**Kick-off memo: six-wheeled reconnaissance robot**

Our search teams work under contract to the army. They need a small unarmed robot that drives ahead of them into yards and buildings and sends back pictures. We will build 30 a year for our own teams, at a build cost of about €4,500 each. Our sheet-metal and machining workshop makes it. It has two fitters, and there is no budget for moulds or dies.

**Size and mass**
- Ready to drive, it stands in a vehicle bay 550 long, 430 wide and 360 mm high.
- 12 kg at most, including 1.5 kg of extra kit on the deck.

**Driving**
- At least 0.9 m/s on the level. It climbs a 30° slope and turns on the spot on dry concrete.
- At least 35 mm of ground clearance.
- Two hours of mixed patrol per charge, recharged overnight without opening it.

**Camera**
- Pan ±170° at 100°/s. Tilt from 30° down to 90° up at 90°/s. 18x zoom.
- It must also fit our tripods: 1/4-20 UNC screw, with a 5 mm pin 14 mm ahead of it.

**Control and safety**
- Driven from a laptop over 2.4 GHz, 100 m in the open.
- An emergency stop on the machine, and a stop within 1 s of losing the link.
- Parked or flat, it should stay put on a 20° bank.

**Field conditions**
- Rain, mud, and puddles 50 mm deep.
- Dropping off a kerb: 260 N up and 130 N sideways on one wheel.
- Reversing into a post: 160 N, without harm to anything on the tail.
- A hand: 200 N down on the deck, 100 N on the camera's mounting.
- A sideways knock of 50 N on the camera.
- Wheels must swap with those of our other small vehicles, which have 17 mm hexagon drives. One person changes a wheel with a hexagon key.

# The design

## What one wheel must deliver

I size the drive at the 12 kg limit, which is 118 N, on 146 mm tyres with axles 175 mm apart and a 348 mm track.

- Slope: 118 × sin 30° × 0.073 / 6 = 0.72 N m per wheel.
- Spot turn at friction 1.0: the four end wheels scrub, 118 × 4/6 × 0.175 = 13.8 N m. Shared by six wheels at 0.174 m, that is 0.96 N m each.
- Speed: 0.9 m/s is 118 rpm.

A bought 36 mm planetary gear motor gives 1 N m rated, 2 N m peak and 130 rpm. The slope lies within its rating. A spot turn at full mass only just does on paper, with friction assumed and seal drag left out; the peak covers it for short turns.

## Fitting six drives into 430 mm

| Choice | Taken | Alternative | Why it loses |
|---|---|---|---|
| Drive | one gear motor per wheel | one motor and chains per side | 2.9 N m from each motor, plus chains to tension; one break stops a whole side |
| Steering | skid | front wheels turning 30° | each tyre swings 26 mm further out; the width grows from 427 to 479 mm |
| Wheel bearings | inside the rim | between hull and rim | the rim moves out 36.5 mm a side: 500 mm wide |
| Hull | welded sheet and plate | moulded tub | a mould at an assumed €20,000 adds €670 to each of the first 30 |

Shorted motors alone would let the robot creep down a 20° bank at about 5 cm/s. So each motor carries a brake, 33 mm across and 20 mm long, that springs shut without current. It holds 0.05 N m, which the 35:1 gearbox makes 1.75 N m at the wheel. The bank asks for 118 × sin 20° × 0.073 / 6 = 0.49 N m.

With its brake, each motor is 113 mm long and starts 15 mm inside the 260 mm hull's outer face. Opposite motors end 4 mm apart. Without brakes the hull could be 40 mm narrower.

There is no suspension. Foam-filled tyres take the small shocks, and on rough ground a wheel can lift.

## Keeping wheel loads out of the gearbox

A stub axle runs in two 6901 bearings, 18.5 mm between centres, in a housing that reaches into the rim. An Oldham coupling passes torque from the gearbox and no side load.

In the kerb drop, the outer bearing carries 260 × 31 / 18.5 + 130 × 73 / 18.5 = 950 N, against a static rating of 1,460 N. The axle's weakest section is the 10 mm shaft at its 3 mm cross-hole. If all the bending passes there, with the side force inwards, 10,140 N mm / 48 mm³ = 211 MPa, against about 240 MPa yield for 303. The notch at the hole's edge isn't in that sum.

A pinned 17 mm hexagon hub drives the rim. The axle ends 1 mm short of the washer, so one M5 screw clamps the wheel.

## A hull that stays shut

A 2 mm skin is welded between two 6 mm side plates. The plates are pocketed to 2 mm, with 5.5 mm pads left at the axles. The axle seats are cut after welding, because welding would pull finished seats out of line.

The lid has ten screws and a foam gasket, 2 mm thick in a 1.35 mm groove. Lip seals and O-rings close the axles. Blind nuts close the screw holes in floor and tail, and a membrane vent evens out the pressure.

With 200 N at its middle, the 2.5 mm lid sags about 0.7 mm over its 151 mm span. A 3 mm skid under the nose leaves 40 mm to the ground.

The tail guard's shelf ends 6.5 mm behind the stop button and 2 mm inside the tyres' outline, so a post meets the shelf first. A cloth cover wraps the hull, clamped by guard and skid.

## Aiming the camera

Pan and tilt move about 0.32 kg. With an assumed 10 mm imbalance on a 30° slope, pan needs 0.016 N m, plus 0.007 N m to reach 100°/s in 0.05 s. The flat stepper gives 0.02 N m, so direct drive falls short. An 18:120 gear pair raises it to 0.13 N m before losses; I rate it at 0.1.

Tilt works against a 12 to 24 N mm spring that holds the gears on one flank while the head's imbalance stays below 12 N mm. The geared stepper, through 18, 54 and 66 teeth, is rated at 70 N mm.

Pins stop pan at 174° and tilt about 3° past each end of its range. A slip ring carries the leads through the pan axis.

The worst knock meets the head as it looks straight up. There 50 N puts 50 × 108.5 / 5 = 1,085 N on the upper pan bearing, because the two bearings sit side by side. That is close to the static rating of a 6802, 1.1 to 1.25 kN depending on the maker.

## Materials and processes for 30 a year

| Pieces | Material | Process | What it asks of the shape |
|---|---|---|---|
| Skin, deck frame, lid | 5052-H32 | laser; skin rolled; skin and frame welded | lid seat cut after welding |
| Side plates | 6061-T6 | laser, milling | pockets from one side |
| Ribs, clamps, tray, skid, guard, camera plate and floor | 5052-H32 | laser, bent or rolled where needed | bend radius equal to thickness |
| Motor mounts, bearing housings, drive dogs, pan spindle | 6061-T6 | turning | round, two chuckings at most |
| Hexagon hubs, heat blocks | 6061-T6 | sawn bar | stock section |
| Stub axles, trunnions | 303 stainless | turning; axles ground | steps that let bearings pass |
| Coupling rings, pinions | brass | turning; pinions hobbed | teeth open at both ends |
| Pan and tilt wheels, idler | acetal | turning, hobbing | the same |
| Pan frame, bridge, cheeks, cradle | 6061-T6 | milling | few set-ups |
| Rims, camera shells, slip ring stay | PA12 | powder printing | no draft needed |
| Bearing retainer; tilt spring | 304; 301 stainless | laser; wound | |
| Cover; gasket and pads | fabric; foam | cut flat | |
| Power, driver and camera boards | FR4 | etched, assembled, varnished | |

Motors, tyres, batteries, computer, radio, zoom block, bearings and seals are bought.

## Power, leads and stopping

Two 14.4 V, 4 Ah blocks give 115 Wh, or 58 W over two hours. Computer, radio and zoom block take 14 W. The brakes open at full voltage, 3 W each, and half the voltage then holds them off: 6 × 0.75 = 4.5 W while it drives. A 2 A charger fills them in a little over four hours through the tail socket.

The batteries lie between the motor rows. The driver boards sit 6 mm above the floor, which takes their heat through soft pads. Both antennas stand outside the metal hull. The camera's two cables pass glands in the lid and lie in loops, so the lid lifts far enough to unplug them.

The stop button and a watchdog both cut the stop line. Relays then short the motor windings, and the wheel brakes lose their current and spring shut. They also shut when the robot has stood for a second.

## Assembly and service

1. Weld the hull with the ribs inside, cut the seats, rivet and paint.
2. Fit driver boards and tail fittings. Slide in the motors from outside, then bolt on the bearing housings.
3. Fit batteries and the loaded tray, close the lid, wrap the cover, and screw on skid and guard.
4. Build the camera, screw it to its plate and fit the two together. Add antennas and wheels.

A wheel comes off with one screw. Reaching the batteries means taking off guard, skid and antennas, folding back the cloth, and lifting out lid and tray: slow, but rare, since charging needs no opening.

## Check against the brief

| Target | Verdict |
|---|---|
| 550 × 430 × 360 mm | met as drawn: 496 × 427 × 321; the motor's maker must still confirm the brake's 20 mm, as the bay leaves only 1.5 mm more on each side; the tyres' tolerance and bulge must fit in that too, so measure them loaded, and narrow the rims if they don't |
| 12 kg loaded | to be weighed: planned 8.7 + 1.5 kg; the pieces may add up to 9.9 + 1.5, and the larger head comes on top |
| 0.9 m/s | met: 0.99 at rated speed |
| 30° slope | torque met; grip to be tested |
| Spot turn | within the 2 N m peak; 0.96 N m is too close to the rated 1 to count on, so motor heating is to be worked out and tested |
| 35 mm clearance | met: 40 |
| Two hours | to be tested; steady climbing, and the 4.5 W that hold the brakes off, will shorten it |
| Overnight charge, closed | met |
| Pan and tilt range | met as drawn: the pins stop pan at 174° and tilt about 3° past its range; the larger head must keep this |
| Pan and tilt speed | to be tested; first, both drives and the tilt spring must be sized again for the larger head and the drag of the seals |
| 18x zoom | missed: the head holds a block about 30 × 30 × 51 mm, and 18x blocks are usually larger; a real one must be chosen, head and yoke enlarged round it, and stronger pan bearings fitted, as the present ones have next to nothing in hand |
| Tripod foot, 17 mm hexagon, one-key wheel change | met: 1/4-20 nut, 5.2 mm hole 14 mm ahead; 17 mm hub; one M5 screw |
| Wheels swap with other vehicles | not shown: their bore, floor and inner room must be compared with our 10 mm axle, 3 mm rim floor and 30 mm housing, and the hub adapted if they differ |
| 100 m link, stop within 1 s | to be tested |
| Emergency stop | met: on the tail |
| Staying put at 20° | met where the tyres find a grip of tan 20° = 0.36: the brakes hold 1.75 N m at each wheel against 0.49 |
| Rain and puddles | hull to be tested; missed for the camera, which has a rain lip but no seal, its weakest point; it needs seals at lens, shell joints and both axes |
| Kerb drop | bearing holds; axle to be worked out for repeated drops with its notch, and made of stronger steel if it falls short; nylon rim and side plate to be tested |
| 160 N at the tail | met: even if only 60 mm of the guard's back carries it at the height of the lower screws, 160 × 12.25 / 22.5 = 87 MPa, against about 190 MPa yield |
| 200 N on the deck | met: about 0.7 mm of sag, with 3.4 mm free below; a strip as wide as the span sees 200 × 151 / 4 / 157 = 48 MPa, a quarter of yield |
| 100 N on the mounting | met: 4,100 / 42.7 = 96 MPa at the foot of a plate tab, half of yield |
| 50 N on the camera | to be tested once stronger pan bearings are in: the upper one comes within 2% of the lower static rating; 25 mm off the pan axis it gives 1.25 N m, which turns the camera, so pan must be homed again; the nylon shell is untried |
| €4,500 | not costed: prices and shop hours must be added up before release; served by bought motors, sheet and bar stock, printed nylon and no moulds |

The model that follows doesn't yet have these, and both hold up its release:

- a head that holds a real 18x block, on stronger pan bearings, with drives and tilt spring to match
- a camera sealed against rain and mud

design.py (build123d, millimetres) builds the pieces and their assembly, and ends with product, the parts list, where each made piece names the folder of its shop programs. Its other words: bodies: what moves as one, the first standing still; joins: how the copies of a body hold; joints: a tree, each at 0 in the pose drawn; couples: gears, screws, belts and cables; rolls: how it runs on the floor; springs: their two ends; cables: drawn only; order: each copy with the way it comes from, and how far; show: about six seconds of the product at work; along: threaded on before the wire is fixed; yearly: how many are made in a year; spec: the ratings, loads, sizes and flows of such a product; drives: what moves each axis; tools: tool points with their payload. Part 1 of 4:

FILE: design.py
"""Six-wheeled reconnaissance robot: a sealed hull, six geared wheel drives and a pan-tilt-zoom camera."""

import functools
import math

from build123d import *


# +x is the robot's left, the nose points to -y.

# Running gear
AXLE_PITCH = 175
AXLE_Z = 73
AXLE_YS = (-AXLE_PITCH, 0, AXLE_PITCH)

# Hull, measured over its cloth cover
HULL_X = 130
DECK_Z = 121
BELLY_Z = 43
NOSE_Y = -210
NOSE_R = (DECK_Z - BELLY_Z) / 2
NOSE_AXIS = (NOSE_Y + NOSE_R, BELLY_Z + NOSE_R)  # y, z
TAIL_Y, TAIL_R = 220, 25
CLOTH_T, CLOTH_X = 1, 122
CLOTH_GAP = 0.5  # its ends meet at the tail
SKIN_T, SKIN_SEAM_Y = 2, 8
SKIN_TOP = DECK_Z - CLOTH_T
FLOOR_Z = BELLY_Z + CLOTH_T + SKIN_T
SIDE_T, SIDE_PROUD = 6, 0.5
SIDE_EDGE_BREAK = 0.3  # on both faces
SKIN_X = HULL_X - SIDE_T
SIDE_WEB, SIDE_RIM, SIDE_PAD_R, SIDE_POCKET_R = 2, 9, 29.5, 4.5  # pocket in the side plates
SKID_W, SKID_T, SKID_CURL = 50, 3, 18  # its tongue follows the nose for so many degrees
SKID_REAR_Y, SKID_BEVEL, SKID_LAND = -106, 30, 0.4
SKID_HOLES = [(s * 15, y) for y in (-162, -117) for s in (-1, 1)]

# Lid, frame and gasket under the cover
HATCH_W, HATCH_L, HATCH_R = 184, 330, 8
LID_T, LID_GAP = 2.5, 0.5
LID_Z = SKIN_TOP - LID_T
FRAME_T, FRAME_LAP, FRAME_LEDGE = 3, 5, 16.5
FRAME_Z = SKIN_TOP - SKIN_T - FRAME_T
GASKET_T, GASKET_W, GASKET_INSET, GROOVE_W, GROOVE_DEPTH = 2, 3, 13, 3.6, 1.35
LID_EDGE = 7
LID_HOLES = [(s * (HATCH_W / 2 - LID_EDGE), y) for s in (-1, 1) for y in (-140, -50, 50, 140)] + [(0, s * (HATCH_L / 2 - LID_EDGE)) for s in (-1, 1)]

# Ribs, batteries and tray
RIB_Y, RIB_T, RIB_TOP, RIB_FLANGE, RIB_FLANGE_X = 60, 2, 78, 24, 82
RIB_X = HULL_X - SIDE_WEB
RIB_EAR, RIB_EAR_ZS, RIB_FOOT_X = 22, (53, 73), 116
RIB_WINDOWS, RIB_WINDOW = [(x, 59) for x in (-64, 0, 64)], (44, 13)
RIVET_Y, RIVET_ZS, RIVET_HOLE = 46, (58, 68), 4.1
BATTERY_L, BATTERY_W, BATTERY_H = 134, 54, 28
BATTERY_Y = RIB_Y + BATTERY_W / 2
PAD_T, PAD_SQUEEZED = 3, 2
CLAMP_T, CLAMP_LIP, CLAMP_PLAY, CLAMP_X, CLAMP_FOOT, CLAMP_TAB = 1.5, 14, 0.3, 32, 18, 20
CLAMP_POST, CLAMP_EAR_X, CLAMP_POST_H = (70.8, 106), 74.8, RIB_TOP - FLOOR_Z
CLAMP_WINDOW = (44, 26)
BUFFER_Y, BUFFER_XS, BUFFER_H = 46, (-64, 0, 64), 15
BUFFER_SPOTS = [(x, s * BUFFER_Y) for s in (1, -1) for x in BUFFER_XS]
CLAMP_SPOTS = [(x, s * BUFFER_Y) for s in (1, -1) for x in (CLAMP_X, -CLAMP_X)]
CLAMP_POSTS = [(s * CLAMP_POST[0], end * CLAMP_POST[1]) for end in (1, -1) for s in (1, -1)]
TRAY_W, TRAY_L, TRAY_T = 146, 250, 1.5
TRAY_Z = RIB_TOP + BUFFER_H
TRAY_WINDOWS = [(-30, 0, 50, 50), (30, 0, 50, 50), (-10, -88, 44, 36), (-42, 88, 44, 54)]  # x, y, width, length

# Boards
PCB_T, STANDOFF_H = 1.6, 6
BOARD_Z = TRAY_Z + STANDOFF_H
POWER_W, POWER_L = 110, 80  # narrow enough for its side plugs to lie inside the hatch
POWER_HOLES = [(x, y) for x in (-51, 51, 0) for y in (-36, 36)]
POWER_PACK_YS, POWER_FEED_YS = (10, -10), (-19, 0, 19)  # the batteries at -x, the three drivers at +x
POWER_REAR_XS = {"switch": -43, "charge": -33, "stop": -21, "camera": 14, "radio": 42}
POWER_FRONT_X = -20  # computer
FEED_PEG, FEED_PEG_IN, FEED_PEG_PITCH = 3, 4.6, 4.7  # Micro-Fit 3.0 header, eight ways
DRIVER_W, DRIVER_L, DRIVER_YS = 124, 32, (-136, 37, 136)
DRIVER_STANDOFF_H, THERMAL_PAD_T = 8, 7
DRIVER_Z = BELLY_Z + CLOTH_T + DRIVER_STANDOFF_H
DRIVER_HOLES = [(x, y) for x in (-44, 44) for y in (-9, 9)]
DRIVER_PLUG_X, DRIVER_PLUG_Y, DRIVER_BRIDGE_X = 15, -4, 33
COMPUTER_AT, COMPUTER_HOLES = (0, -88), [(x, y) for x in (-39, 19) for y in (-24.5, 24.5)]
RADIO_AT, RADIO_HOLES = (46, 90), [(x, y) for x in (-21, 21) for y in (-28, 28)]

# Computer and radio shed their heat into the lid, each through a soft pad and a block
COMPUTER_SPREADER, RADIO_SHIELD, HOT_FACE_H = (-12, 0), (8, 6), 4
HEAT_BLOCK_W, HEAT_BLOCK_H, HEAT_PAD_T = 25, 9, 5
HEAT_SPOTS = [(x + u, y + v) for (x, y), (u, v) in ((COMPUTER_AT, COMPUTER_SPREADER), (RADIO_AT, RADIO_SHIELD))]

# Clips of the long leads on the side plates: side, y
CLIP_SPOTS, CLIP_H, PLUG_Z = [(1, -64), (1, 64)], 7, BOARD_Z + PCB_T + 3.5
LEAD_X = RIB_X - CLIP_H

# Tail wall: x, hole in the skin, hole in the cover
TAIL_WALL_Y, TAIL_Z = TAIL_Y - CLOTH_T, (DECK_Z + BELLY_Z) / 2
TAIL_HOLES = {"switch": (-60, 12.2, 20), "charge": (-31, 12.2, 19), "stop": (0, 16.2, 24), "vent": (60, 12.2, 20)}
GUARD_T, GUARD_W, GUARD_ZS, GUARD_REAR_Y, GUARD_R = 1.5, 232, (62, 95), 246, 10  # its shelf ends behind the stop button, inside the tyres' outline
GUARD_HOLES = [(s * 108, TAIL_Z + k * 7) for k in (-1, 1) for s in (-1, 1)]  # x, z: two through each end of the cloth

# Antennas
ANTENNA_SPOTS = [(82, 182), (-82, 182)]
ANTENNA_L, ANTENNA_D, ANTENNA_TIP, ANTENNA_KNUCKLE, ANTENNA_TAPER = 199, 13, 6.4, 32, (121, 157)
SMA_D, SMA_HOLE, SMA_NUT = 6.35, 6.5, 1.8  # RP-SMA, 1/4-36 UNS

# Wheel drive; z runs outward from the side plate's outer face
GEARBOX_D, GEARBOX_L, MOTOR_CAN, ENCODER_L = 36, 33, 50, 10  # 35:1 on a 540-size can, so that two lie end to end
BRAKE_D, BRAKE_L = 33, 20  # between can and encoder; it springs shut without current
GEARBOX_PILOT, GEARBOX_PCD, GEARBOX_Z = 22, 28, -15
MOTOR_SHAFT, MOTOR_SHAFT_L, MOTOR_FLAT, MOTOR_OUTLET_R = 8, 20, 3, 17
SPOT_FACE_D, SPOT_FACE, SPIGOT_D, SEAT_LEAD = 58, 0.5, 38, 0.4  # the gear motor passes this bore from outside
ORING_CORD, ORING_GROOVE, ORING_SEAT = 1.5, 2, 1.15
FLANGE_D, FLANGE_PCD, FLANGE_ZS = 57, 48, (3, 6)  # the housing's flange lies on that of the motor's mount
MOUNT_BORE, MOUNT_FLOOR = 34, 3
COUPLING_D, COUPLING_BORE, DOG_L, LUG_W, LUG_H, COUPLING_FLOAT = 15, 8.6, 12, 4, 3, 0.3  # Oldham: the gearbox gives torque and takes no side load
DOG_END = GEARBOX_Z + MOTOR_SHAFT_L  # the dog is set flush with the shaft's end
SET_SCREW_Z = DOG_END - (DOG_L + LUG_H) / 2
HOUSING_D, HOUSING_L, HOUSING_LAND_D, HOUSING_RECESS = 30, 42.5, 20.5, (30, 2.5)
WHEEL_BEARING, BEARING_ZS = (12, 24, 6), (10, 28.5)  # 6901
BORE_CLIP_T, BORE_CLIP_SLOT, BORE_CLIP_GROOVE = 1.2, 1.3, 25.2  # DIN 472, 24
SHAFT_SEAL = (10, 22, 7)
AXLE_D, AXLE_COLLAR_D, AXLE_STUB_D, AXLE_ZS, AXLE_THREAD = SHAFT_SEAL[0], 14, 11.8, (6, 59), 7.5  # it ends 1 short of the washer, which so clamps the rim
HUB_AF, HUB_ZS, HUB_PIN_Z, HUB_PIN, HUB_LEAD = 17, (43.5, 57), 46.5, 3, 0.4  # the 17 mm hexagon of model-truck wheels

# Rim and tyre
RIM_D, RIM_SEAT_D, RIM_ZS, RIM_WALL, RIM_LIP = 84, 80, (6, 82), 2, 1.5
RIM_DISH, WELL_D, WELL_FLOOR = 7, 31, HUB_ZS[1] + 3
RIM_RIB, RIM_HUB_R, RIM_RING, RIM_PLAY = 1.5, 11.8, 2, 0.2
WHEEL_WASHER = (5.3, 15, 2)  # DIN 7349, stiff enough to span the axle's end; its screw takes 2 N m and thread locker
TYRE_Z = sum(RIM_ZS) / 2
TYRE_D, TYRE_W, TYRE_WALL = 2 * AXLE_Z, 79, 2.5
TREAD_H, TREAD_DROP, TREAD_PITCHES, TREAD_STAGGER = 4, 5, 15, 6
TREAD_BLOCKS = [  # one pitch of one side: across, along
    [(1, 26), (5.5, 27), (9, 9), (12.5, 10.5), (13.5, 5.5), (4.5, 1.5)],
    [(8.5, 26.5), (17.5, 30.5), (19.5, 25.5), (15, 23), (16.5, 16), (12, 14.5)],
    [(20.5, 14.5), (19.5, 20), (41, 31), (41, 23.5)],
    [(17, 3), (16.5, 9), (23, 11.5), (25, 6), (41, 15), (41, 7), (26, -1.5), (23, 0), (22, 4.5)],
]

# Camera plate
SPACER_H = 20
BONDED_SEAL, BONDED_SEAL_WEB, BONDED_SEAL_LIP = (5.7, 9, 1), 7, 0.15  # M5, under each spacer's screw
SPACER_SPOTS = [(61, -12), (-61, -12), (16, 54), (-16, 54)]
PLATE_Z, PLATE_T = SKIN_TOP + SPACER_H, 4
PLATE_EDGE = [(24, -58), (69, -20), (69, -5), (46, 60)]
PLATE_REAR_Y, TAB_W, TAB_H, TAB_R, TAB_HOLE = 101, 16, 51, 4, 5
GLAND_SPOTS, GLAND_CLEAR = [(13, 78), (-13, 78)], 19
FOOT_SCREW, FOOT_SCREW_L, FOOT_PIN, FOOT_PIN_AHEAD = 6.35, 11.1, 5, 14  # tripod foot: 1/4-20 UNC and its pin

# Camera base; z runs up from its foot, on the pan axis
CAMERA_Y, CAMERA_Z = -17, PLATE_Z + PLATE_T
BASE_R, BASE_BAND, BASE_SHOULDER, BASE_TOP, BASE_WALL, BASE_MOUTH = 54, 17, (47, 32), (37, 39), 2, 31
BASE_LIP_R, BASE_LIP_TOP = 32.4, 40.5  # it stands inside the yoke's skirt and turns rain away from the mouth
BASE_SEAM_Z, BASE_WINDOW, BASE_WINDOW_ANGLES = 16, (0.9, 2.2), (6, 30)  # two dark windows lie in the seam: depth, height; from the front
SEAM_W, SEAM_DEPTH = 0.8, 0.5
BACK_W, BACK_Y, BACK_H, BACK_R = 84, 53, 38, 15
CAMERA_FLOOR_T = 3
BASE_BOSSES = [(0, -45), (33, 38), (-33, 38)]
SOCKET_XS, SOCKET_Z = (27, -27), 18
CAMERA_BOARD_Z, CAMERA_BOARD_R, CAMERA_BOARD_YS = 8, 46, (-40, 17)
CAMERA_BOARD_HOLES = [(-39, 10), (39, 10), (-22, -33), (22, -33)]
CAMERA_PLUGS = {"pan": (36, -5), "pan home": (-36, -5), "slip ring": (0, -35)}
SOCKET_LOOP_Y, SOCKET_LOOP_D, HOME_BOW_Y = 11, 17, -14  # slack in the leads of the sockets and of the pan's home switch

# Pan drive
MODULE, BACKLASH, PINION_TEETH, PAN_TEETH = 0.5, 0.04, 18, 120
PAN_CENTRES = MODULE * (PINION_TEETH + PAN_TEETH) / 2
PAN_FRAME_Z, PAN_FRAME_T = 25, 3
PAN_FRAME_TOP = PAN_FRAME_Z + PAN_FRAME_T
PAN_FRAME_EDGE = [(7, -27), (31, -3), (31, 24), (16, 50)]
PAN_POSTS, PAN_POST_H = [(0, -21), (22, 24), (-22, 24)], PAN_FRAME_Z - CAMERA_FLOOR_T
PAN_BEARING = (15, 24, 5)  # 6802
PAN_BOSS_D, PAN_LIP_D, PAN_LIP = 30, 22, 1
PAN_SEAT_Z = PAN_FRAME_TOP - 2 * PAN_BEARING[2]
STEPPER_W, STEPPER_L, STEPPER_PITCH, STEPPER_PILOT, STEPPER_SHAFT = 28, 20, 23, 22, 5  # NEMA 11
SHAFT_FLAT = 0.5  # on both steppers' shafts; each pinion stops on its end
STEPPER_HOLES = [(x * STEPPER_PITCH / 2, PAN_CENTRES + y * STEPPER_PITCH / 2) for x in (-1, 1) for y in (-1, 1)]
STEPPER_SINK = 0.5
RETAINER_T, RETAINER_X = 1, 17.5
PAN_WHEEL_Z, PAN_WHEEL_T, PAN_WHEEL_SCREW_X = 31, 4, 22.5
PAN_HOME, PAN_HOME_Z = (-23.5, 11), PAN_FRAME_TOP + 0.5
PAN_STOP, PAN_FINGER, STOP_PIN, FINGER_SEAT = (23.4, 14), (-22.5, -13.5), 3, 4  # the pins meet at 174 degrees each way and save the leads
HALL_D, HALL_HOLE, HALL_L, MAGNET_D, MAGNET_T = 4, 4.1, 7, 3, 3
MAGNET_HOLE, MAGNET_POCKET, MAGNET_WINDOW = 3.1, 3.1, 2
SPINDLE_HEAD_D, SPINDLE_SHOULDER_D, SPINDLE_PILOT, SPINDLE_BORE, SPINDLE_PCD, SPINDLE_ZS = 30, 17.5, 14, 10, 23, (15.5, 38)
SNAP_RING_T, SNAP_RING_W, SNAP_RING_SLOT, SNAP_RING_GROOVE = 1.2, 1.75, 1.3, 14.4  # DIN 9927, 15: without lugs, it opens inside the frame's lip
SLIP_RING_D, SLIP_RING_L, SLIP_RING_FLANGE, SLIP_ROTOR_D, SLIP_ROTOR_L = 9.9, 16, (12, 1), 5, 4
SLIP_ROTOR_Z = SPINDLE_ZS[1] - SLIP_RING_L - SLIP_ROTOR_L
STAY_D, STAY_Z, STAY_T, STAY_W, STAY_EYE, STAY_WINDOW = 8, 13, 2, 5, (7, 10), 3

# Yoke
TILT_Z = 97
YOKE_X, YOKE_GAP_X, YOKE_Z, YOKE_TOP, YOKE_DECK, YOKE_WALL, YOKE_EDGE_R = 41, 25, 40, 117, 60, 1.7, 4
YOKE_SIDE = [(-30, YOKE_Z, 0), (26, YOKE_Z, 0), (13, 64, 10), (21, 86, 25), (21, YOKE_TOP, 17), (-24, YOKE_TOP, 21), (-22, 67, 8)]  # y, z, corner radius
YOKE_BARREL = [(36, YOKE_Z), (43, 66), (48, 120)]  # r, z
YOKE_CONE = (35.5, 26)
ARM_SEAM_X, ARM_SEAM_Z = 36, 68  # round each arm's cap
BRIDGE_W, BRIDGE_R, BRIDGE_FLOOR, BRIDGE_TOP, BRIDGE_SLOTS = 34, 2, 4, 49.5, (28, 16.5)
BRIDGE_Z = PAN_WHEEL_Z + PAN_WHEEL_T
BRIDGE_COVER_Y = 13.5
CHEEK_X, CHEEK_T, CHEEK_PLAY, CHEEK_SCREW = 25.5, 5, 0.3, (12, 45.5)
CHEEK_FOOT = [(15, 41), (21, 52)]
ARM_SCREWS, ARM_SCREW_REACH = [(21, 95), (14.6, 63.2)], 7  # y under the head, z

# Tilt drive
IDLER_TEETH, TILT_TEETH, IDLER_LEAN = 54, 66, 8
IDLER_Y = -MODULE * (IDLER_TEETH + TILT_TEETH) / 2 * math.sin(math.radians(IDLER_LEAN))
IDLER_Z = TILT_Z + IDLER_Y / math.tan(math.radians(IDLER_LEAN))
TILT_MOTOR_Z = IDLER_Z - math.sqrt((MODULE * (IDLER_TEETH + PINION_TEETH) / 2) ** 2 - IDLER_Y**2)
TILT_MOTOR_PITCH, TILT_MOTOR_PILOT, TILT_MOTOR_SHAFT, TILT_MOTOR_SCREW_SEAT, TILT_MOTOR_SCREW_HEAD = 9, 4, 3, 2.4, 3.2
TILT_GEAR_X, TILT_GEAR_T, IDLER_PIN, IDLER_HUB, IDLER_HUB_D = 31, 3.5, 4, 0.4, 8
TILT_BEARING = (8, 16, 5)  # 688
TILT_LIP, TILT_LIP_D = 0.8, 13
TILT_BEARING_X = CHEEK_X + CHEEK_T - TILT_LIP - TILT_BEARING[2]
TRUNNION_COLLAR, TRUNNION_BORE, TRUNNION_SQUARE, TRUNNION_THREAD = 10.4, 5, 6, 6
TILT_HOME = (7.5, -9.5)  # y, z from the tilt axis
GROMMET_HOLE, GROMMET_WEB, GROMMET_RECESS = 10, 1.5, 15
TILT_RANGE, TILT_OVERRUN = (-30, 90), 2
TILT_PIN, TILT_PIN_L, TILT_PIN_R, TILT_GROOVE_W, TILT_GROOVE_DEPTH = 2.5, 10, 11, 3, 2.5  # the pin meets the groove's ends 3 degrees past the range

# A torsion spring presses the head down with 12 to 24 N mm, and so keeps all tilt gears on one flank
SPRING_WIRE, SPRING_R, SPRING_PITCH, SPRING_TURNS, SPRING_START, SPRING_WOUND = 0.6, 7.5, 0.7, 4.5, 60, 150
SPRING_LEGS, SPRING_HOOKS, SPRING_BEND, SPRING_HOLE = (7, 19), (3.5, 11), 1.3, 1  # to the tilt wheel, to the cheek
SPRING_X = TILT_GEAR_X + TILT_GEAR_T + 0.5
ARBOR_D, ARBOR_BORE, ARBOR_L = 12.4, 9.5, 4.2

# Head; the origin lies on the tilt axis
HEAD_X, HEAD_FACE, HEAD_FACE_ZS, HEAD_R, HEAD_BACK, HEAD_WALL, HEAD_EDGE_R = 24, -32, (-20, 21), 23.5, 33, 1.6, 2.2
LENS_Z, HOOD_D, HOOD_THROAT, HOOD_DEPTH = 2.5, 33, 23, 8
BLOCK_W, BLOCK_H, BLOCK_YS, BARREL_D, BLOCK_SOCKET_X = 30, 30, (-12, 21), 26, -16.3
CRADLE_X, CRADLE_WALL, CRADLE_L, CRADLE_FLOOR, CRADLE_TOP = 22, 4.5, 24, 4, 8
CRADLE_Z = LENS_Z - BLOCK_H / 2 - CRADLE_FLOOR
CRADLE_SCREW_Y, SHELL_SCREW_X, SHELL_SEAT = 7, 11, 2.5

# Fits, on the diameter
SLIP, SPIGOT_PLAY, SOCKET_PLAY, HUB_PLAY, IDLER_PLAY = 0.05, 0.06, 0.04, 0.03, 0.06
PINION_PLAY, BEARING_PLAY = 0.03, 0.02  # the wheel bearings' seat is H7
TRUNNION_TIGHT, DOWEL_TIGHT = 0.04, 0.02
SEAT_TIGHT = 0.01  # the other bearing seats are M7; journals are k5 and drawn at the bore's size

# Holes for screws and clinch parts
CLEAR = {1.6: 1.8, 2.5: 2.9, 3: 3.4, 4: 4.5, 5: 5.5}
CLINCH_HOLE = {3: 4.2, 4: 5.4, FOOT_SCREW: 8.7}
STANDOFF_HOLE, STUD_HOLE = 4.2, 3
POST_THREAD = 8
SUNK_HEAD = 2.24  # ISO 10642: head over thread

LOW = (Align.CENTER, Align.CENTER, Align.MIN)
HIGH = (Align.CENTER, Align.CENTER, Align.MAX)
UP, DOWN, LEFT, RIGHT, AHEAD, ASTERN = (0, 0, 1), (0, 0, -1), (1, 0, 0), (-1, 0, 0), (0, -1, 0), (0, 1, 0)


def facing(point, way=UP):
    """The place at a point whose z axis looks that way."""
    return Location(Plane(point, x_dir=ASTERN if way[0] else LEFT, z_dir=way))


def ring_of(pcd):
    """Four holes on a bolt circle, at 45 degrees."""
    return [(x * pcd / math.sqrt(8), y * pcd / math.sqrt(8)) for x, y in ((1, 1), (-1, 1), (-1, -1), (1, -1))]


def both_sides(half):
    """An outline that is symmetric about x = 0, from its +x half."""
    return [*half, *[(-x, y) for x, y in reversed(half)]]


def turned(*points):
    """The half section (r, z) of a round piece, ready to revolve about z."""
    with BuildSketch(Plane.XZ) as section:
        with BuildLine():
            Polyline(*points, close=True)
        make_face()
    return section.sketch


def rounded_outline(corners):
    """A polygon from (u, v, corner radius)."""
    with BuildSketch() as outline:
        with BuildLine():
            Polyline(*[c[:2] for c in corners], close=True)
        make_face()
        for u, v, radius in corners:
            if radius:
                fillet(outline.vertices().sort_by_distance((u, v, 0))[0], radius)
    return outline.sketch


def bent_corner(t):
    """The section of a square bend of radius t in sheet t thick, about the origin in the first quadrant."""
    with BuildSketch() as corner:
        Circle(2 * t)
        Circle(t, mode=Mode.SUBTRACT)
        Rectangle(2 * t, 2 * t, align=(Align.MIN, Align.MIN), mode=Mode.INTERSECT)
    return corner.sketch


# Hull


def hull_profile(inset):
    """The hull from the side (y, z), so far inside the cover's surface."""
    with BuildSketch() as profile:
        with Locations(NOSE_AXIS):
            Rectangle(TAIL_Y - inset - NOSE_AXIS[0], 2 * (NOSE_R - inset), align=(Align.MIN, Align.CENTER))
        fillet(profile.vertices().group_by(Axis.X)[-1], TAIL_R - inset)
        with Locations(NOSE_AXIS):
            Circle(NOSE_R - inset)
    return profile.sketch


def hatch_outline(inset):
    with BuildSketch() as outline:
        RectangleRounded(HATCH_W - 2 * inset, HATCH_L - 2 * inset, max(HATCH_R - inset / 4, 3))
    return outline.sketch


DRIVER_POSTS = [(x, row + y) for row in DRIVER_YS for x, y in DRIVER_HOLES]


def make_hull_skin():
    with BuildPart() as skin:
        extrude(Plane.YZ * (hull_profile(CLOTH_T) - hull_profile(CLOTH_T + SKIN_T)), amount=SKIN_X, both=True)
        with BuildSketch(Plane.XY.offset(SKIN_TOP)):
            add(hatch_outline(0))
            with Locations(*ANTENNA_SPOTS):
                Circle(SMA_HOLE / 2)
        extrude(amount=-SKIN_T, mode=Mode.SUBTRACT)
        with Locations(*[(x, y, FLOOR_Z) for x, y in DRIVER_POSTS + SKID_HOLES]):
            Hole(STANDOFF_HOLE / 2, SKIN_T)
        with Locations(*[(x, y, FLOOR_Z) for x, y in CLAMP_POSTS]):
            Hole(STUD_HOLE / 2, SKIN_T)
        for x, hole, _ in TAIL_HOLES.values():
            with Locations(facing((x, TAIL_WALL_Y, TAIL_Z), ASTERN)):
                Hole(hole / 2, SKIN_T)
        with Locations(*[facing((x, TAIL_WALL_Y, z), ASTERN) for x, z in GUARD_HOLES]):
            Hole(CLINCH_HOLE[3] / 2, SKIN_T)
    return skin.part


COVER_DECK_HOLES = [(x, y, 11) for x, y in ANTENNA_SPOTS + SPACER_SPOTS] + [(x, y, GLAND_CLEAR) for x, y in GLAND_SPOTS]


def make_hull_cover():
    """Coated cloth, wrapped round the hull; its ends meet under the tail guard."""
    with BuildPart() as cover:
        extrude(Plane.YZ * (hull_profile(0) - hull_profile(CLOTH_T)), amount=CLOTH_X, both=True)
        with Locations(facing((0, TAIL_Y, TAIL_Z), ASTERN)):
            Box(2 * CLOTH_X, CLOTH_GAP, CLOTH_T, align=HIGH, mode=Mode.SUBTRACT)
        for x, y, d in COVER_DECK_HOLES:
            with Locations((x, y, DECK_Z)):
                Hole(d / 2, CLOTH_T)
        with Locations(*[(x, y, BELLY_Z + CLOTH_T) for x, y in SKID_HOLES]):
            Hole(CLEAR[3] / 2, CLOTH_T)
        for x, _, hole in TAIL_HOLES.values():
            with Locations(facing((x, TAIL_Y, TAIL_Z), ASTERN)):
                Hole(hole / 2, CLOTH_T)
        with Locations(*[facing((x, TAIL_Y, z), ASTERN) for x, z in GUARD_HOLES]):
            Hole(CLEAR[3] / 2, CLOTH_T)
    return cover.part


GUARD_BEND = (TAIL_Y + 2 * GUARD_T, GUARD_ZS[0] + 2 * GUARD_T)  # y, z of its centre


def guard_back():
    """The plate that clamps the cloth (x, z). Its notches are open at the top, so that it comes off under the stop button's head."""
    with BuildSketch() as back:
        with Locations((0, GUARD_BEND[1])):
            Rectangle(GUARD_W, GUARD_ZS[1] - GUARD_BEND[1], align=(Align.CENTER, Align.MIN))
        for x, _, notch in TAIL_HOLES.values():
            with Locations((x, GUARD_ZS[1])):
                SlotCenterToCenter(2 * (GUARD_ZS[1] - TAIL_Z), notch, rotation=90, mode=Mode.SUBTRACT)
        fillet(back.vertices().group_by(Axis.Y)[-1], 2)
        with Locations(*GUARD_HOLES):
            Circle(CLEAR[3] / 2, mode=Mode.SUBTRACT)
    return back.sketch


def guard_shelf():
    """The shelf that meets a post or a wall before the buttons do (x, y from the bend)."""
    with BuildSketch() as shelf:
        Rectangle(GUARD_W, GUARD_REAR_Y - GUARD_BEND[0], align=(Align.CENTER, Align.MIN))
        fillet(shelf.vertices().group_by(Axis.Y)[-1], GUARD_R)
    return shelf.sketch


def make_tail_guard():
    with BuildPart() as guard:
        extrude(Plane.XZ.offset(-TAIL_Y) * guard_back(), amount=GUARD_T, dir=ASTERN)
        with BuildSketch(Plane.YZ):
            with Locations(GUARD_BEND):
                add(bent_corner(GUARD_T), rotation=180)
        extrude(amount=GUARD_W / 2, both=True)
        extrude(Pos(0, GUARD_BEND[0], GUARD_ZS[0]) * guard_shelf(), amount=GUARD_T, dir=UP)
    return guard.part


def side_pocket():
    """The pocket that lightens a side plate and leaves a pad at each axle."""
    with BuildSketch() as pocket:
        with Locations((0, BELLY_Z + NOSE_R)):
            Rectangle(2 * AXLE_PITCH, 2 * (NOSE_R - SIDE_RIM))
        with Locations(*[(y, AXLE_Z) for y in AXLE_YS]):
            Circle(SIDE_PAD_R, mode=Mode.SUBTRACT)
        fillet(pocket.vertices(), SIDE_POCKET_R)
    return pocket.sketch


RIVET_SPOTS = [(s * RIVET_Y, z) for s in (-1, 1) for z in RIVET_ZS]


@functools.cache
def make_left_side_plate():
    """The axle seats are cut after welding."""
    outer = Plane.YZ.offset(HULL_X)
    with BuildPart() as plate:
        extrude(outer * hull_profile(-SIDE_PROUD), amount=SIDE_T, dir=RIGHT)
        chamfer(plate.faces().filter_by(Axis.X).edges(), SIDE_EDGE_BREAK)
        extrude(outer.offset(-SIDE_WEB) * side_pocket(), amount=SIDE_T, dir=RIGHT, mode=Mode.SUBTRACT)
        with Locations(outer):
            with Locations(*[(y, AXLE_Z) for y in AXLE_YS]):
                Hole(SPOT_FACE_D / 2, SPOT_FACE)
                Hole(SPIGOT_D / 2 + ORING_GROOVE, SPOT_FACE + ORING_SEAT)
                with Locations((0, 0, -SPOT_FACE - ORING_SEAT)):
                    CounterSinkHole(SPIGOT_D / 2, SPIGOT_D / 2 + SEAT_LEAD, counter_sink_angle=90)
                with Locations(*ring_of(FLANGE_PCD)):
                    Hole(4 / 2)  # M4
            with Locations(*RIVET_SPOTS):
                Hole(RIVET_HOLE / 2)
    return plate.part


def make_right_side_plate():
    with BuildPart() as plate:
        add(mirror(make_left_side_plate(), Plane.YZ, mode=Mode.PRIVATE))
    return plate.part


def gasket_outline(width):
    return hatch_outline(GASKET_INSET - width / 2) - hatch_outline(GASKET_INSET + width / 2)


def make_deck_frame():
    """Seat, groove and holes are cut after welding."""
    with BuildPart() as frame:
        extrude(hatch_outline(-FRAME_LAP) - hatch_outline(FRAME_LEDGE), amount=FRAME_T)
        seat = Plane.XY.offset(LID_Z - FRAME_Z)
        extrude(seat * hatch_outline(0), amount=FRAME_T, mode=Mode.SUBTRACT)
        extrude(seat * gasket_outline(GROOVE_W), amount=-GROOVE_DEPTH, mode=Mode.SUBTRACT)
        with Locations(*LID_HOLES):
            Hole(CLINCH_HOLE[3] / 2)
    return frame.part


def make_lid_gasket():
    with BuildPart() as gasket:
        extrude(gasket_outline(GASKET_W), amount=GASKET_T)
    return gasket.part


def make_deck_lid():
    with BuildPart() as lid:
        extrude(hatch_outline(LID_GAP), amount=LID_T)
        with Locations(Plane.XY.offset(LID_T)):
            with Locations(*LID_HOLES):
                CounterSinkHole(CLEAR[3] / 2, SUNK_HEAD * 3 / 2, counter_sink_angle=90)
            with Locations(*SPACER_SPOTS):
                Hole(CLEAR[5] / 2)
            with Locations(*GLAND_SPOTS):
                Hole(12.2 / 2)
    return lid.part


def make_heat_block():
    with BuildPart() as block:
        Box(HEAT_BLOCK_W, HEAT_BLOCK_W, HEAT_BLOCK_H, align=HIGH)
    return block.part


SKID_TIPS = [  # y, z where a bevel starts, and the way that it runs
    (NOSE_AXIS[0] - (NOSE_R + SKID_LAND) * math.sin(math.radians(SKID_CURL)), NOSE_AXIS[1] - (NOSE_R + SKID_LAND) * math.cos(math.radians(SKID_CURL)), 1),
    (SKID_REAR_Y, BELLY_Z - SKID_LAND, -1),
]


def make_skid():
    """Rolled up the nose and bevelled at both ends, so that it slides over a stone either way."""
    with BuildPart() as skid:
        with BuildSketch(Plane.YZ):
            with BuildLine():
                top, sole = [CenterArc(NOSE_AXIS, radius, -90, -SKID_CURL) for radius in (NOSE_R, NOSE_R + SKID_T)]
                Line(top @ 1, sole @ 1)
                Polyline(top @ 0, (SKID_REAR_Y, BELLY_Z), (SKID_REAR_Y, BELLY_Z - SKID_T), sole @ 0)
            make_face()
            for y, z, way in SKID_TIPS:
                with Locations(Location((y, z), -way * SKID_BEVEL)):
                    Rectangle(10 * SKID_T, 2 * SKID_T, align=(Align.CENTER, Align.MAX), mode=Mode.SUBTRACT)
        extrude(amount=SKID_W / 2, both=True)
        with Locations(*[facing((x, y, BELLY_Z - SKID_T), DOWN) for x, y in SKID_HOLES]):
            CounterSinkHole(CLEAR[3] / 2, SUNK_HEAD * 3 / 2, counter_sink_angle=90)
    return skid.part


RIB_WEB_EDGE = [(RIB_FOOT_X, FLOOR_Z + 0.5), (RIB_FOOT_X, RIB_EAR_ZS[0]), (RIB_X - 2 * RIB_T, RIB_EAR_ZS[0]), (RIB_X - 2 * RIB_T, RIB_EAR_ZS[1]), (RIB_FLANGE_X, RIB_EAR_ZS[1]), (RIB_FLANGE_X, RIB_TOP - 2 * RIB_T)]
RIB_FLANGE_HOLES = [  # x, y, diameter: buffers, battery clamp, and a way for the driver to the board below
    *[(x, BUFFER_Y, CLINCH_HOLE[4]) for x in BUFFER_XS],
    *[(s * CLAMP_X, BUFFER_Y, CLINCH_HOLE[3]) for s in (-1, 1)],
    *[(x, DRIVER_YS[1] + y, 8) for x, y in DRIVER_HOLES if y > 0],
]


def make_cross_rib():
    bend_y, ear_h = RIB_Y - 2 * RIB_T, RIB_EAR_ZS[1] - RIB_EAR_ZS[0]
    with BuildPart() as rib:
        with BuildSketch(Plane.XZ.offset(-RIB_Y)):
            Polygon(*both_sides(RIB_WEB_EDGE), align=None)
            with Locations(*RIB_WINDOWS):
                SlotOverall(*RIB_WINDOW, mode=Mode.SUBTRACT)
        extrude(amount=RIB_T)
        with BuildSketch(Plane.YZ):
            with Locations((bend_y, RIB_TOP - 2 * RIB_T)):
                add(bent_corner(RIB_T))
            with Locations((bend_y, RIB_TOP)):
                Rectangle(RIB_FLANGE - 2 * RIB_T, RIB_T, align=(Align.MAX, Align.MAX))
        extrude(amount=RIB_FLANGE_X, both=True)
        with BuildSketch(Plane.XY.offset(RIB_EAR_ZS[0])):
            with Locations((RIB_X - 2 * RIB_T, bend_y)):
                add(bent_corner(RIB_T))
            with Locations((RIB_X, bend_y)):
                Rectangle(RIB_T, RIB_EAR - 2 * RIB_T, align=(Align.MAX, Align.MAX))
            mirror(about=Plane.YZ)
        extrude(amount=ear_h, dir=UP)
        for x, y, d in RIB_FLANGE_HOLES:
            with Locations((x, y, RIB_TOP)):
                Hole(d / 2, RIB_T)
        with Locations(*[facing((0, RIVET_Y, z), LEFT) for z in RIVET_ZS]):
            Hole(RIVET_HOLE / 2)
    return rib.part


CLAMP_BEND_X = BATTERY_L / 2 + CLAMP_PLAY - CLAMP_T
CLAMP_BEND_Y = BATTERY_Y + BATTERY_W / 2 + CLAMP_PLAY - CLAMP_T
CLAMP_LIP_X = CLAMP_BEND_X - 6
CLAMP_EAR_Y = BATTERY_Y + CLAMP_TAB / 2 + 2
CLAMP_EDGE = [
    (CLAMP_X - CLAMP_FOOT / 2, RIB_Y), (CLAMP_X - CLAMP_FOOT / 2, BUFFER_Y - 7), (CLAMP_X + CLAMP_FOOT / 2, BUFFER_Y - 7), (CLAMP_X + CLAMP_FOOT / 2, RIB_Y),
    (CLAMP_BEND_X, BATTERY_Y - CLAMP_TAB / 2), (CLAMP_BEND_X, CLAMP_EAR_Y), (CLAMP_EAR_X, CLAMP_EAR_Y + 2),
    (CLAMP_EAR_X, CLAMP_BEND_Y - 2), (CLAMP_LIP_X, CLAMP_BEND_Y),
]
CLAMP_HOLES = [(s * x, y) for x, y in ((CLAMP_X, BUFFER_Y), CLAMP_POST) for s in (1, -1)]


def make_battery_clamp():
    leg = CLAMP_LIP - 2 * CLAMP_T
    with BuildPart() as clamp:
        with BuildSketch():
            Polygon(*both_sides(CLAMP_EDGE), align=None)
            with Locations((CLAMP_X, BATTERY_Y), (-CLAMP_X, BATTERY_Y)):
                RectangleRounded(*CLAMP_WINDOW, 5, mode=Mode.SUBTRACT)
            with Locations(*CLAMP_HOLES):
                Circle(CLEAR[3] / 2, mode=Mode.SUBTRACT)
        extrude(amount=CLAMP_T)
        with BuildSketch(Plane.YZ):
            with Locations((CLAMP_BEND_Y, -CLAMP_T)):
                add(bent_corner(CLAMP_T))
            with Locations((CLAMP_BEND_Y + CLAMP_T, -CLAMP_T)):
                Rectangle(CLAMP_T, leg, align=(Align.MIN, Align.MAX))
        extrude(amount=CLAMP_LIP_X, both=True)
        with BuildSketch(Plane.XZ.offset(-BATTERY_Y)):
            with Locations((CLAMP_BEND_X, -CLAMP_T)):
                add(bent_corner(CLAMP_T))
            with Locations((CLAMP_BEND_X + CLAMP_T, -CLAMP_T)):
                Rectangle(CLAMP_T, leg, align=(Align.MIN, Align.MAX))
            mirror(about=Plane.YZ)
        extrude(amount=CLAMP_TAB / 2, both=True)
    return clamp.part


def make_battery_pad():
    with BuildPart() as pad:
        with BuildSketch():
            RectangleRounded(BATTERY_L - 14, BATTERY_W - 10, 4)
        extrude(amount=PAD_T)
    return pad.part


MODULE_POSTS = [(COMPUTER_AT[0] + x, COMPUTER_AT[1] + y) for x, y in COMPUTER_HOLES] + [(RADIO_AT[0] + x, RADIO_AT[1] + y) for x, y in RADIO_HOLES]


def make_electronics_tray():
    with BuildPart() as tray:
        with BuildSketch():
            RectangleRounded(TRAY_W, TRAY_L, 6)
            for x, y, width, length in TRAY_WINDOWS:
                with Locations((x, y)):
                    RectangleRounded(width, length, 6, mode=Mode.SUBTRACT)
        extrude(amount=TRAY_T)
        with Locations(*BUFFER_SPOTS):
            Hole(CLEAR[4] / 2)
        with Locations(*POWER_HOLES, *MODULE_POSTS):
            Hole(STANDOFF_HOLE / 2)
    return tray.part


def plain_board(width, length, holes, feed_ys):
    """A board with its screw holes, and two peg holes for each feed plug at its +x edge."""
    with BuildPart() as board:
        with BuildSketch():
            RectangleRounded(width, length, 2)
        extrude(amount=PCB_T)
        with Locations(*holes):
            Hole(3.2 / 2)
        with Locations(*[(width / 2 - FEED_PEG_IN, y + s * FEED_PEG_PITCH / 2) for y in feed_ys for s in (-1, 1)]):
            Hole(FEED_PEG / 2)
    return board.part


def make_power_board():
    return plain_board(POWER_W, POWER_L, POWER_HOLES, POWER_FEED_YS)


def make_driver_board():
    return plain_board(DRIVER_W, DRIVER_L, DRIVER_HOLES, [0])


# Wheel drive


def make_motor_mount():
    """A cup with the gear motor screwed to its floor."""
    pilot, spigot, bore, rim, lead = (GEARBOX_PILOT + SLIP) / 2, (SPIGOT_D - SPIGOT_PLAY) / 2, MOUNT_BORE / 2, FLANGE_D / 2, SEAT_LEAD
    floor, face, seat = GEARBOX_Z + MOUNT_FLOOR, FLANGE_ZS[0], FLANGE_ZS[0] - ORING_SEAT
    with BuildPart() as mount:
        revolve(turned(
            (pilot, GEARBOX_Z + lead), (pilot + lead, GEARBOX_Z), (spigot - 1, GEARBOX_Z), (spigot, GEARBOX_Z + 1), (spigot, -SPOT_FACE), (rim, -SPOT_FACE),
            (rim, face), (bore + ORING_GROOVE, face), (bore + ORING_GROOVE, seat), (bore + lead, seat), (bore, seat - lead), (bore, floor), (pilot, floor)), axis=Axis.Z)
        with Locations(*ring_of(GEARBOX_PCD)):
            Hole(CLEAR[3] / 2)
        with Locations(*ring_of(FLANGE_PCD)):
            Hole(CLEAR[4] / 2)
    return mount.part


def cut_lugs(z, turn):
    """Two flats leave a strip across an end face."""
    with BuildSketch(Plane.XY.offset(z)) as flats:
        Circle(COUPLING_D)
        Rectangle(2 * COUPLING_D, LUG_W - SLIP, rotation=turn, mode=Mode.SUBTRACT)
    return flats.sketch


def make_drive_dog():
    with BuildPart() as dog:
        with Locations((0, 0, DOG_END)):
            Cylinder(COUPLING_D / 2, DOG_L, align=HIGH)
        extrude(cut_lugs(DOG_END - LUG_H, 90), amount=LUG_H, dir=UP, mode=Mode.SUBTRACT)
        with Locations(facing((0, 0, DOG_END - DOG_L), DOWN)):
            CounterSinkHole((MOTOR_SHAFT + SOCKET_PLAY) / 2, MOTOR_SHAFT / 2 + SEAT_LEAD, counter_sink_angle=90)
        with Locations(facing((0, 0, SET_SCREW_Z), LEFT)):
            Cylinder(4 / 2, COUPLING_D, align=LOW, mode=Mode.SUBTRACT)  # M4
    return dog.part


COUPLING_ZS = (DOG_END - LUG_H + COUPLING_FLOAT, AXLE_ZS[0] + LUG_H - COUPLING_FLOAT)


def make_coupling_ring():
    with BuildPart() as ring:
        with Locations((0, 0, COUPLING_ZS[0])):
            Cylinder(COUPLING_D / 2, COUPLING_ZS[1] - COUPLING_ZS[0], align=LOW)
            Box(LUG_W, COUPLING_D, LUG_H, align=LOW, mode=Mode.SUBTRACT)
        with Locations((0, 0, COUPLING_ZS[1])):
            Box(COUPLING_D, LUG_W, LUG_H, align=HIGH, mode=Mode.SUBTRACT)
            Hole(COUPLING_BORE / 2)
    return ring.part


BEARING_ENDS = [z + WHEEL_BEARING[2] for z in BEARING_ZS]
SEAL_Z = HOUSING_L - SHAFT_SEAL[2]


def make_bearing_housing():
    """Both bearings slide into one bore, between a land and a circlip."""
    seat, seal, land, body, lead = (WHEEL_BEARING[1] + BEARING_PLAY) / 2, SHAFT_SEAL[1] / 2, HOUSING_LAND_D / 2, HOUSING_D / 2, 0.5
    spigot, recess, step, groove = (MOUNT_BORE - SPIGOT_PLAY) / 2, HOUSING_RECESS[0] / 2, HOUSING_RECESS[1], BORE_CLIP_GROOVE / 2
    (under, over), clip = FLANGE_ZS, BEARING_ZS[0] - BORE_CLIP_SLOT
    with BuildPart() as housing:
        revolve(turned(
            (recess, 0), (spigot - lead, 0), (spigot, lead), (spigot, under), (FLANGE_D / 2, under),
            (FLANGE_D / 2, over - lead), (FLANGE_D / 2 - lead, over), (body + 1.5, over), (body, over + 1.5),
            (body, HOUSING_L - 1), (body - 1, HOUSING_L), (seal + lead, HOUSING_L), (seal, HOUSING_L - lead), (seal, SEAL_Z), (land, SEAL_Z),
            (land, BEARING_ENDS[1]), (seat, BEARING_ENDS[1]), (seat, BEARING_ZS[0]), (groove, BEARING_ZS[0]), (groove, clip), (seat, clip),
            (seat, step + lead), (seat + lead, step), (recess, step)), axis=Axis.Z)
        with Locations(*ring_of(FLANGE_PCD)):
            Hole(CLEAR[4] / 2)
    return housing.part


def make_stub_axle():
    """Each bearing is pressed on from its own end, by its inner ring, up to the collar; neither touches the seal's track."""
    stub, journal, collar, track, lead = AXLE_STUB_D / 2, WHEEL_BEARING[0] / 2, AXLE_COLLAR_D / 2, AXLE_D / 2, 0.3
    start, end = AXLE_ZS
    with BuildPart() as axle:
        revolve(turned(
            (0, start), (stub - lead, start), (stub, start + lead), (stub, BEARING_ZS[0] - lead), (journal, BEARING_ZS[0]), (journal, BEARING_ENDS[0]),
            (collar, BEARING_ENDS[0]), (collar, BEARING_ZS[1]), (journal, BEARING_ZS[1]), (journal, BEARING_ENDS[1] - lead), (journal - lead, BEARING_ENDS[1]),
            (track, BEARING_ENDS[1]), (track, end - 1.5), (track - 0.6, end), (0, end)), axis=Axis.Z)
        extrude(cut_lugs(start, 0), amount=LUG_H, dir=UP, mode=Mode.SUBTRACT)
        with Locations((0, 0, end)):
            Hole(5 / 2, AXLE_THREAD)  # M5
        with Locations(facing((0, 0, HUB_PIN_Z), LEFT)):
            Hole(HUB_PIN / 2)
    return axle.part


def make_hexagon_hub():
    length = HUB_ZS[1] - HUB_ZS[0]
    with BuildPart() as hub:
        with BuildSketch():
            RegularPolygon(HUB_AF / 2, 6, major_radius=False)
        extrude(amount=length)
        with Locations((0, 0, length)):
            Hole((AXLE_D + HUB_PLAY) / 2)
        chamfer(hub.edges().filter_by(GeomType.CIRCLE), HUB_LEAD)
        with Locations(facing((0, 0, HUB_PIN_Z - HUB_ZS[0]), ASTERN)):
            Hole(HUB_PIN / 2)
    return hub.part


def make_rim():
    inner, outer = RIM_ZS
    seat, lip, well = RIM_SEAT_D / 2, RIM_D / 2, WELL_D / 2
    barrel, mouth = seat - RIM_WALL, seat - RIM_WALL - RIM_RING
    dish, boss, socket_z, floor_z = outer - RIM_DISH, well - 1 + RIM_WALL, HUB_ZS[0] + 1, HUB_ZS[1]
    with BuildPart() as rim:
        with BuildSketch(Plane.XY.offset(outer)):  # six ribs behind the dish
            with PolarLocations(seat / 2 + 3, 6):
                Rectangle(seat - 4, RIM_RIB)
        extrude(amount=socket_z - outer)
        revolve(turned(
            (RIM_HUB_R - 1, floor_z - 5), (boss + 2, floor_z - 1), (barrel + 1, dish - 8), (barrel + 1, outer - 4), (boss, dish - 1.5), (boss - 1, WELL_FLOOR - 1),
            (RIM_HUB_R - 1, WELL_FLOOR - 1)), axis=Axis.Z, mode=Mode.INTERSECT)
        revolve(Plane.XZ * rounded_outline([
            (mouth, inner, 0), (lip, inner, 0), (lip, inner + RIM_LIP, 0), (seat, inner + RIM_LIP, 0), (seat, outer - RIM_LIP, 0), (lip, outer - RIM_LIP, 0),
            (lip, outer, 0), (seat, outer, 0), (barrel - 0.8, outer - 3, 1), (well, dish, 2.5), (well - 1, WELL_FLOOR, 1), (0, WELL_FLOOR, 0),
            (0, socket_z, 0), (RIM_HUB_R, socket_z, 0), (RIM_HUB_R, floor_z + 0.6, 0.7), (boss, floor_z + 0.6, 2.5), (boss + 1, dish - RIM_WALL, 1),
            (barrel, outer - 2.9 - RIM_WALL, 1.5), (barrel, inner + RIM_LIP + RIM_RING, 0), (mouth, inner + RIM_LIP, 0)]), axis=Axis.Z)
        with BuildSketch(Plane.XY.offset(floor_z)):
            RegularPolygon((HUB_AF + RIM_PLAY) / 2, 6, major_radius=False, rotation=30)
        extrude(amount=socket_z - floor_z, mode=Mode.SUBTRACT)
        chamfer(rim.faces().filter_by(Plane.XY).sort_by_distance((0, 0, socket_z))[0].inner_wires()[0].edges(), SEAT_LEAD)
        Hole((AXLE_D + 0.3) / 2)
    return rim.part


def tyre_section(wall):
    """The carcass (r, z) under the tread, so far inside its surface."""
    crown, bead = TYRE_D / 2 - TREAD_H - wall, TYRE_Z - RIM_ZS[0] - RIM_LIP - 2 * wall
    shoulder = (crown - TREAD_DROP - 1, TYRE_W / 2 - 3.5 - wall)
    with BuildSketch(Plane.XZ) as section:
        with BuildLine():
            ThreePointArc((shoulder[0], -shoulder[1]), (crown, 0), shoulder)
            for s in (-1, 1):
                ThreePointArc((shoulder[0], s * shoulder[1]), (53, s * (TYRE_W / 2 - wall)), (RIM_SEAT_D / 2, s * bead))
            Line((RIM_SEAT_D / 2, -bead), (RIM_SEAT_D / 2, bead))
        make_face()
    return section.sketch


def make_tyre():
    radius, half = TYRE_D / 2, TYRE_W / 2 - 1
    with BuildPart() as pitch:
        for side, lead in ((1, 0), (-1, TREAD_STAGGER)):
            for block in TREAD_BLOCKS:
                middle = sum(along for _, along in block) / len(block)
                with BuildSketch(Plane.YZ.rotated((0, 0, math.degrees((middle + lead) / radius))).offset(radius - 18)):
                    Polygon(*[(along - middle, side * across) for across, along in block][::-side], align=None)
                extrude(amount=20)
    with BuildPart() as tyre:
        with PolarLocations(0, TREAD_PITCHES):
            add(pitch.part)
        with BuildSketch(Plane.XZ):
            with BuildLine():
                edge = radius - TREAD_DROP
                ThreePointArc((edge, 4 - half), (radius, 0), (edge, half - 4))
                Polyline((edge, half - 4), (edge - 3.5, half), (edge - 11, half), (edge - 11, -half), (edge - 3.5, -half), (edge, 4 - half))
            make_face()
        revolve(axis=Axis.Z, mode=Mode.INTERSECT)
        revolve(tyre_section(0), axis=Axis.Z)
        revolve(tyre_section(TYRE_WALL), axis=Axis.Z, mode=Mode.SUBTRACT)
    return tyre.part


def make_tyre_foam():
    with BuildPart() as foam:
        revolve(tyre_section(TYRE_WALL + 0.1), axis=Axis.Z)
    return foam.part


# Camera plate and base

PLATE_BEND_Y = PLATE_REAR_Y - 2 * PLATE_T
PLATE_X = PLATE_EDGE[-1][0]
PLATE_HOLES = [
    *[(x, y, CLEAR[5]) for x, y in SPACER_SPOTS], *[(x, y, GLAND_CLEAR) for x, y in GLAND_SPOTS],
    (0, CAMERA_Y, 6.6), (0, CAMERA_Y - FOOT_PIN_AHEAD, FOOT_PIN - DOWEL_TIGHT),
]


def plate_outline():
    edge = [(x, y, 6) for x, y in PLATE_EDGE] + [(PLATE_X, PLATE_BEND_Y, 0), (PLATE_X - TAB_W, PLATE_BEND_Y, 0), (PLATE_X - TAB_W, PLATE_BEND_Y - 2, 1.5)]
    return rounded_outline(edge + [(-x, y, r) for x, y, r in reversed(edge)])


def make_camera_plate():
    tab_x = PLATE_X - TAB_W / 2
    with BuildPart() as plate:
        extrude(plate_outline(), amount=PLATE_T, dir=UP)
        with BuildSketch(Plane.YZ.offset(tab_x), Plane.YZ.offset(-tab_x)):
            with Locations((PLATE_BEND_Y, 2 * PLATE_T)):
                add(bent_corner(PLATE_T), rotation=-90)
        extrude(amount=TAB_W / 2, both=True)
        with BuildSketch(Plane.XZ.offset(-PLATE_REAR_Y)) as tabs:
            with Locations((tab_x, TAB_H), (-tab_x, TAB_H)):
                Rectangle(TAB_W, TAB_H - 2 * PLATE_T, align=(Align.CENTER, Align.MAX))
            fillet(tabs.vertices().group_by(Axis.Y)[-1], TAB_R)
            with Locations((tab_x, TAB_H - TAB_W / 2), (-tab_x, TAB_H - TAB_W / 2)):
                Circle(TAB_HOLE / 2, mode=Mode.SUBTRACT)
        extrude(amount=PLATE_T)
        for x, y, d in PLATE_HOLES:
            with Locations((x, y, PLATE_T)):
                Hole(d / 2, PLATE_T)
    return plate.part

def camera_floor_outline():
    inset = BASE_WALL + 0.3
    with BuildSketch() as outline:
        Circle(BASE_R - inset)
        Rectangle(BACK_W - 2 * inset, BACK_Y - inset, align=(Align.CENTER, Align.MIN))
        fillet(outline.vertices().group_by(Axis.Y)[-1], 3)
    return outline.sketch


FLOOR_PIN_HOLE = FOOT_PIN + 0.2


def make_camera_floor():
    """It comes off from below, with the camera board on it."""
    with BuildPart() as floor:
        extrude(camera_floor_outline(), amount=CAMERA_FLOOR_T)
        Hole(CLINCH_HOLE[FOOT_SCREW] / 2)
        with Locations((0, -FOOT_PIN_AHEAD)):
            Hole(FLOOR_PIN_HOLE / 2)
        with Locations(*CAMERA_BOARD_HOLES):
            Hole(STANDOFF_HOLE / 2)
        with Locations(*[facing((x, y, 0), DOWN) for x, y in BASE_BOSSES + PAN_POSTS]):
            CounterSinkHole(CLEAR[3] / 2, SUNK_HEAD * 3 / 2, counter_sink_angle=90)
    return floor.part


def base_body(wall):
    """The base's dome and the block at its back, so far inside their surface."""
    radius, shoulder, top = BASE_R - wall, (BASE_SHOULDER[0] - 0.7 * wall, BASE_SHOULDER[1] - 0.75 * wall), (BASE_TOP[0] - 0.3 * wall, BASE_TOP[1] - wall)
    with BuildPart() as body:
        with BuildSketch(Plane.XZ):
            with BuildLine():
                Polyline(shoulder, top, (0, top[1]), (0, 0), (radius, 0), (radius, BASE_BAND))
                RadiusArc((radius, BASE_BAND), shoulder, wall - 26)
            make_face()
        revolve(axis=Axis.Z)
        with BuildSketch(Plane.XZ.offset(wall - BACK_Y)) as back:
            Rectangle(BACK_W - 2 * wall, BACK_H - wall, align=(Align.CENTER, Align.MIN))
            fillet(back.vertices().group_by(Axis.Y)[-1], BACK_R - wall)
        extrude(amount=BACK_Y - wall - BASE_MOUTH / 3)
    return body.part


def make_base_shell():
    with BuildPart() as shell:
        add(base_body(0))
        add(base_body(BASE_WALL), mode=Mode.SUBTRACT)
        with Locations((0, 0, BASE_LIP_TOP)):
            Cylinder(BASE_LIP_R, BASE_LIP_TOP - BASE_TOP[1], align=HIGH)
            Hole(BASE_MOUTH, 2 * BASE_WALL)
        front, (near, far) = -90, BASE_WINDOW_ANGLES
        for (depth, height), start, arc in (((SEAM_DEPTH, SEAM_W), 145, 250), (BASE_WINDOW, front + near, far - near), (BASE_WINDOW, front - far, far - near)):
            with BuildSketch(Plane.XZ.rotated((0, 0, start))):  # the seam round the front, and its windows
                with Locations((BASE_R, BASE_SEAM_Z)):
                    Rectangle(2 * depth, height)
            revolve(axis=Axis.Z, revolution_arc=arc, mode=Mode.SUBTRACT)
        with BuildSketch(Plane.XY.offset(CAMERA_FLOOR_T)):
            for x, y in BASE_BOSSES:
                with Locations(Location((x, y), -90 if x == 0 else 90 - math.copysign(90, x))):
                    Circle(4)
                    Rectangle(7.8, 6, align=(Align.MIN, Align.CENTER))
        extrude(amount=8)
        with Locations(*[facing((x, y, CAMERA_FLOOR_T), DOWN) for x, y in BASE_BOSSES]):
            Cylinder(4 / 2, 6.5, align=HIGH, mode=Mode.SUBTRACT)  # for heat-set inserts
        with Locations(*[facing((x, BACK_Y, SOCKET_Z), ASTERN) for x in SOCKET_XS]):
            Hole(8.3 / 2, BASE_WALL)
    return shell.part


def make_camera_board():
    with BuildPart() as board:
        with BuildSketch():
            Circle(CAMERA_BOARD_R)
            with Locations((0, CAMERA_BOARD_YS[0])):
                Rectangle(2 * CAMERA_BOARD_R + 2, CAMERA_BOARD_YS[1] - CAMERA_BOARD_YS[0], align=(Align.CENTER, Align.MIN), mode=Mode.INTERSECT)
        extrude(amount=PCB_T)
        with Locations(*CAMERA_BOARD_HOLES):
            Hole(3.2 / 2)
        with Locations(PAN_POSTS[0]):
            Hole(7 / 2)
    return board.part


# Pan drive


def pan_frame_outline():
    return rounded_outline([(x, y, 4) for x, y in both_sides(PAN_FRAME_EDGE)])


def make_pan_frame():
    with BuildPart() as frame:
        extrude(Plane.XY.offset(PAN_FRAME_Z) * pan_frame_outline(), amount=PAN_FRAME_T, dir=UP)
        with Locations((0, 0, PAN_SEAT_Z - PAN_LIP)):
            Cylinder(PAN_BOSS_D / 2, PAN_FRAME_Z - PAN_SEAT_Z + PAN_LIP, align=LOW)
        with Locations(Plane.XY.offset(PAN_FRAME_TOP)):
            CounterBoreHole(PAN_LIP_D / 2, (PAN_BEARING[1] - SEAT_TIGHT) / 2, PAN_FRAME_TOP - PAN_SEAT_Z)
            with Locations((0, PAN_CENTRES)):
                Hole((STEPPER_PILOT + SLIP) / 2)
            with Locations(*STEPPER_HOLES):
                CounterSinkHole(CLEAR[2.5] / 2, SUNK_HEAD * 2.5 / 2 + STEPPER_SINK, counter_sink_angle=90)
            with Locations(*PAN_POSTS):
                CounterSinkHole(CLEAR[3] / 2, SUNK_HEAD * 3 / 2, counter_sink_angle=90)
            with Locations((RETAINER_X, 0), (-RETAINER_X, 0)):
                Hole(2.5 / 2)  # M2.5
            with Locations(PAN_HOME):
                Hole(HALL_HOLE / 2)
            with Locations(PAN_STOP):
                Hole((STOP_PIN - DOWEL_TIGHT) / 2)
    return frame.part


def make_bearing_retainer():
    with BuildPart() as retainer:
        with BuildSketch() as outline:
            Circle(PAN_BOSS_D / 2 - 0.5)
            SlotCenterToCenter(2 * RETAINER_X, 7)
            fillet([v for v in outline.vertices() if 0 < abs(v.X) < RETAINER_X - 1 and abs(v.Y) > 1], 2)
        extrude(amount=RETAINER_T)
        Hole(PAN_LIP_D / 2 - 0.5)
        with Locations((RETAINER_X, 0), (-RETAINER_X, 0)):
            Hole(CLEAR[2.5] / 2)
    return retainer.part
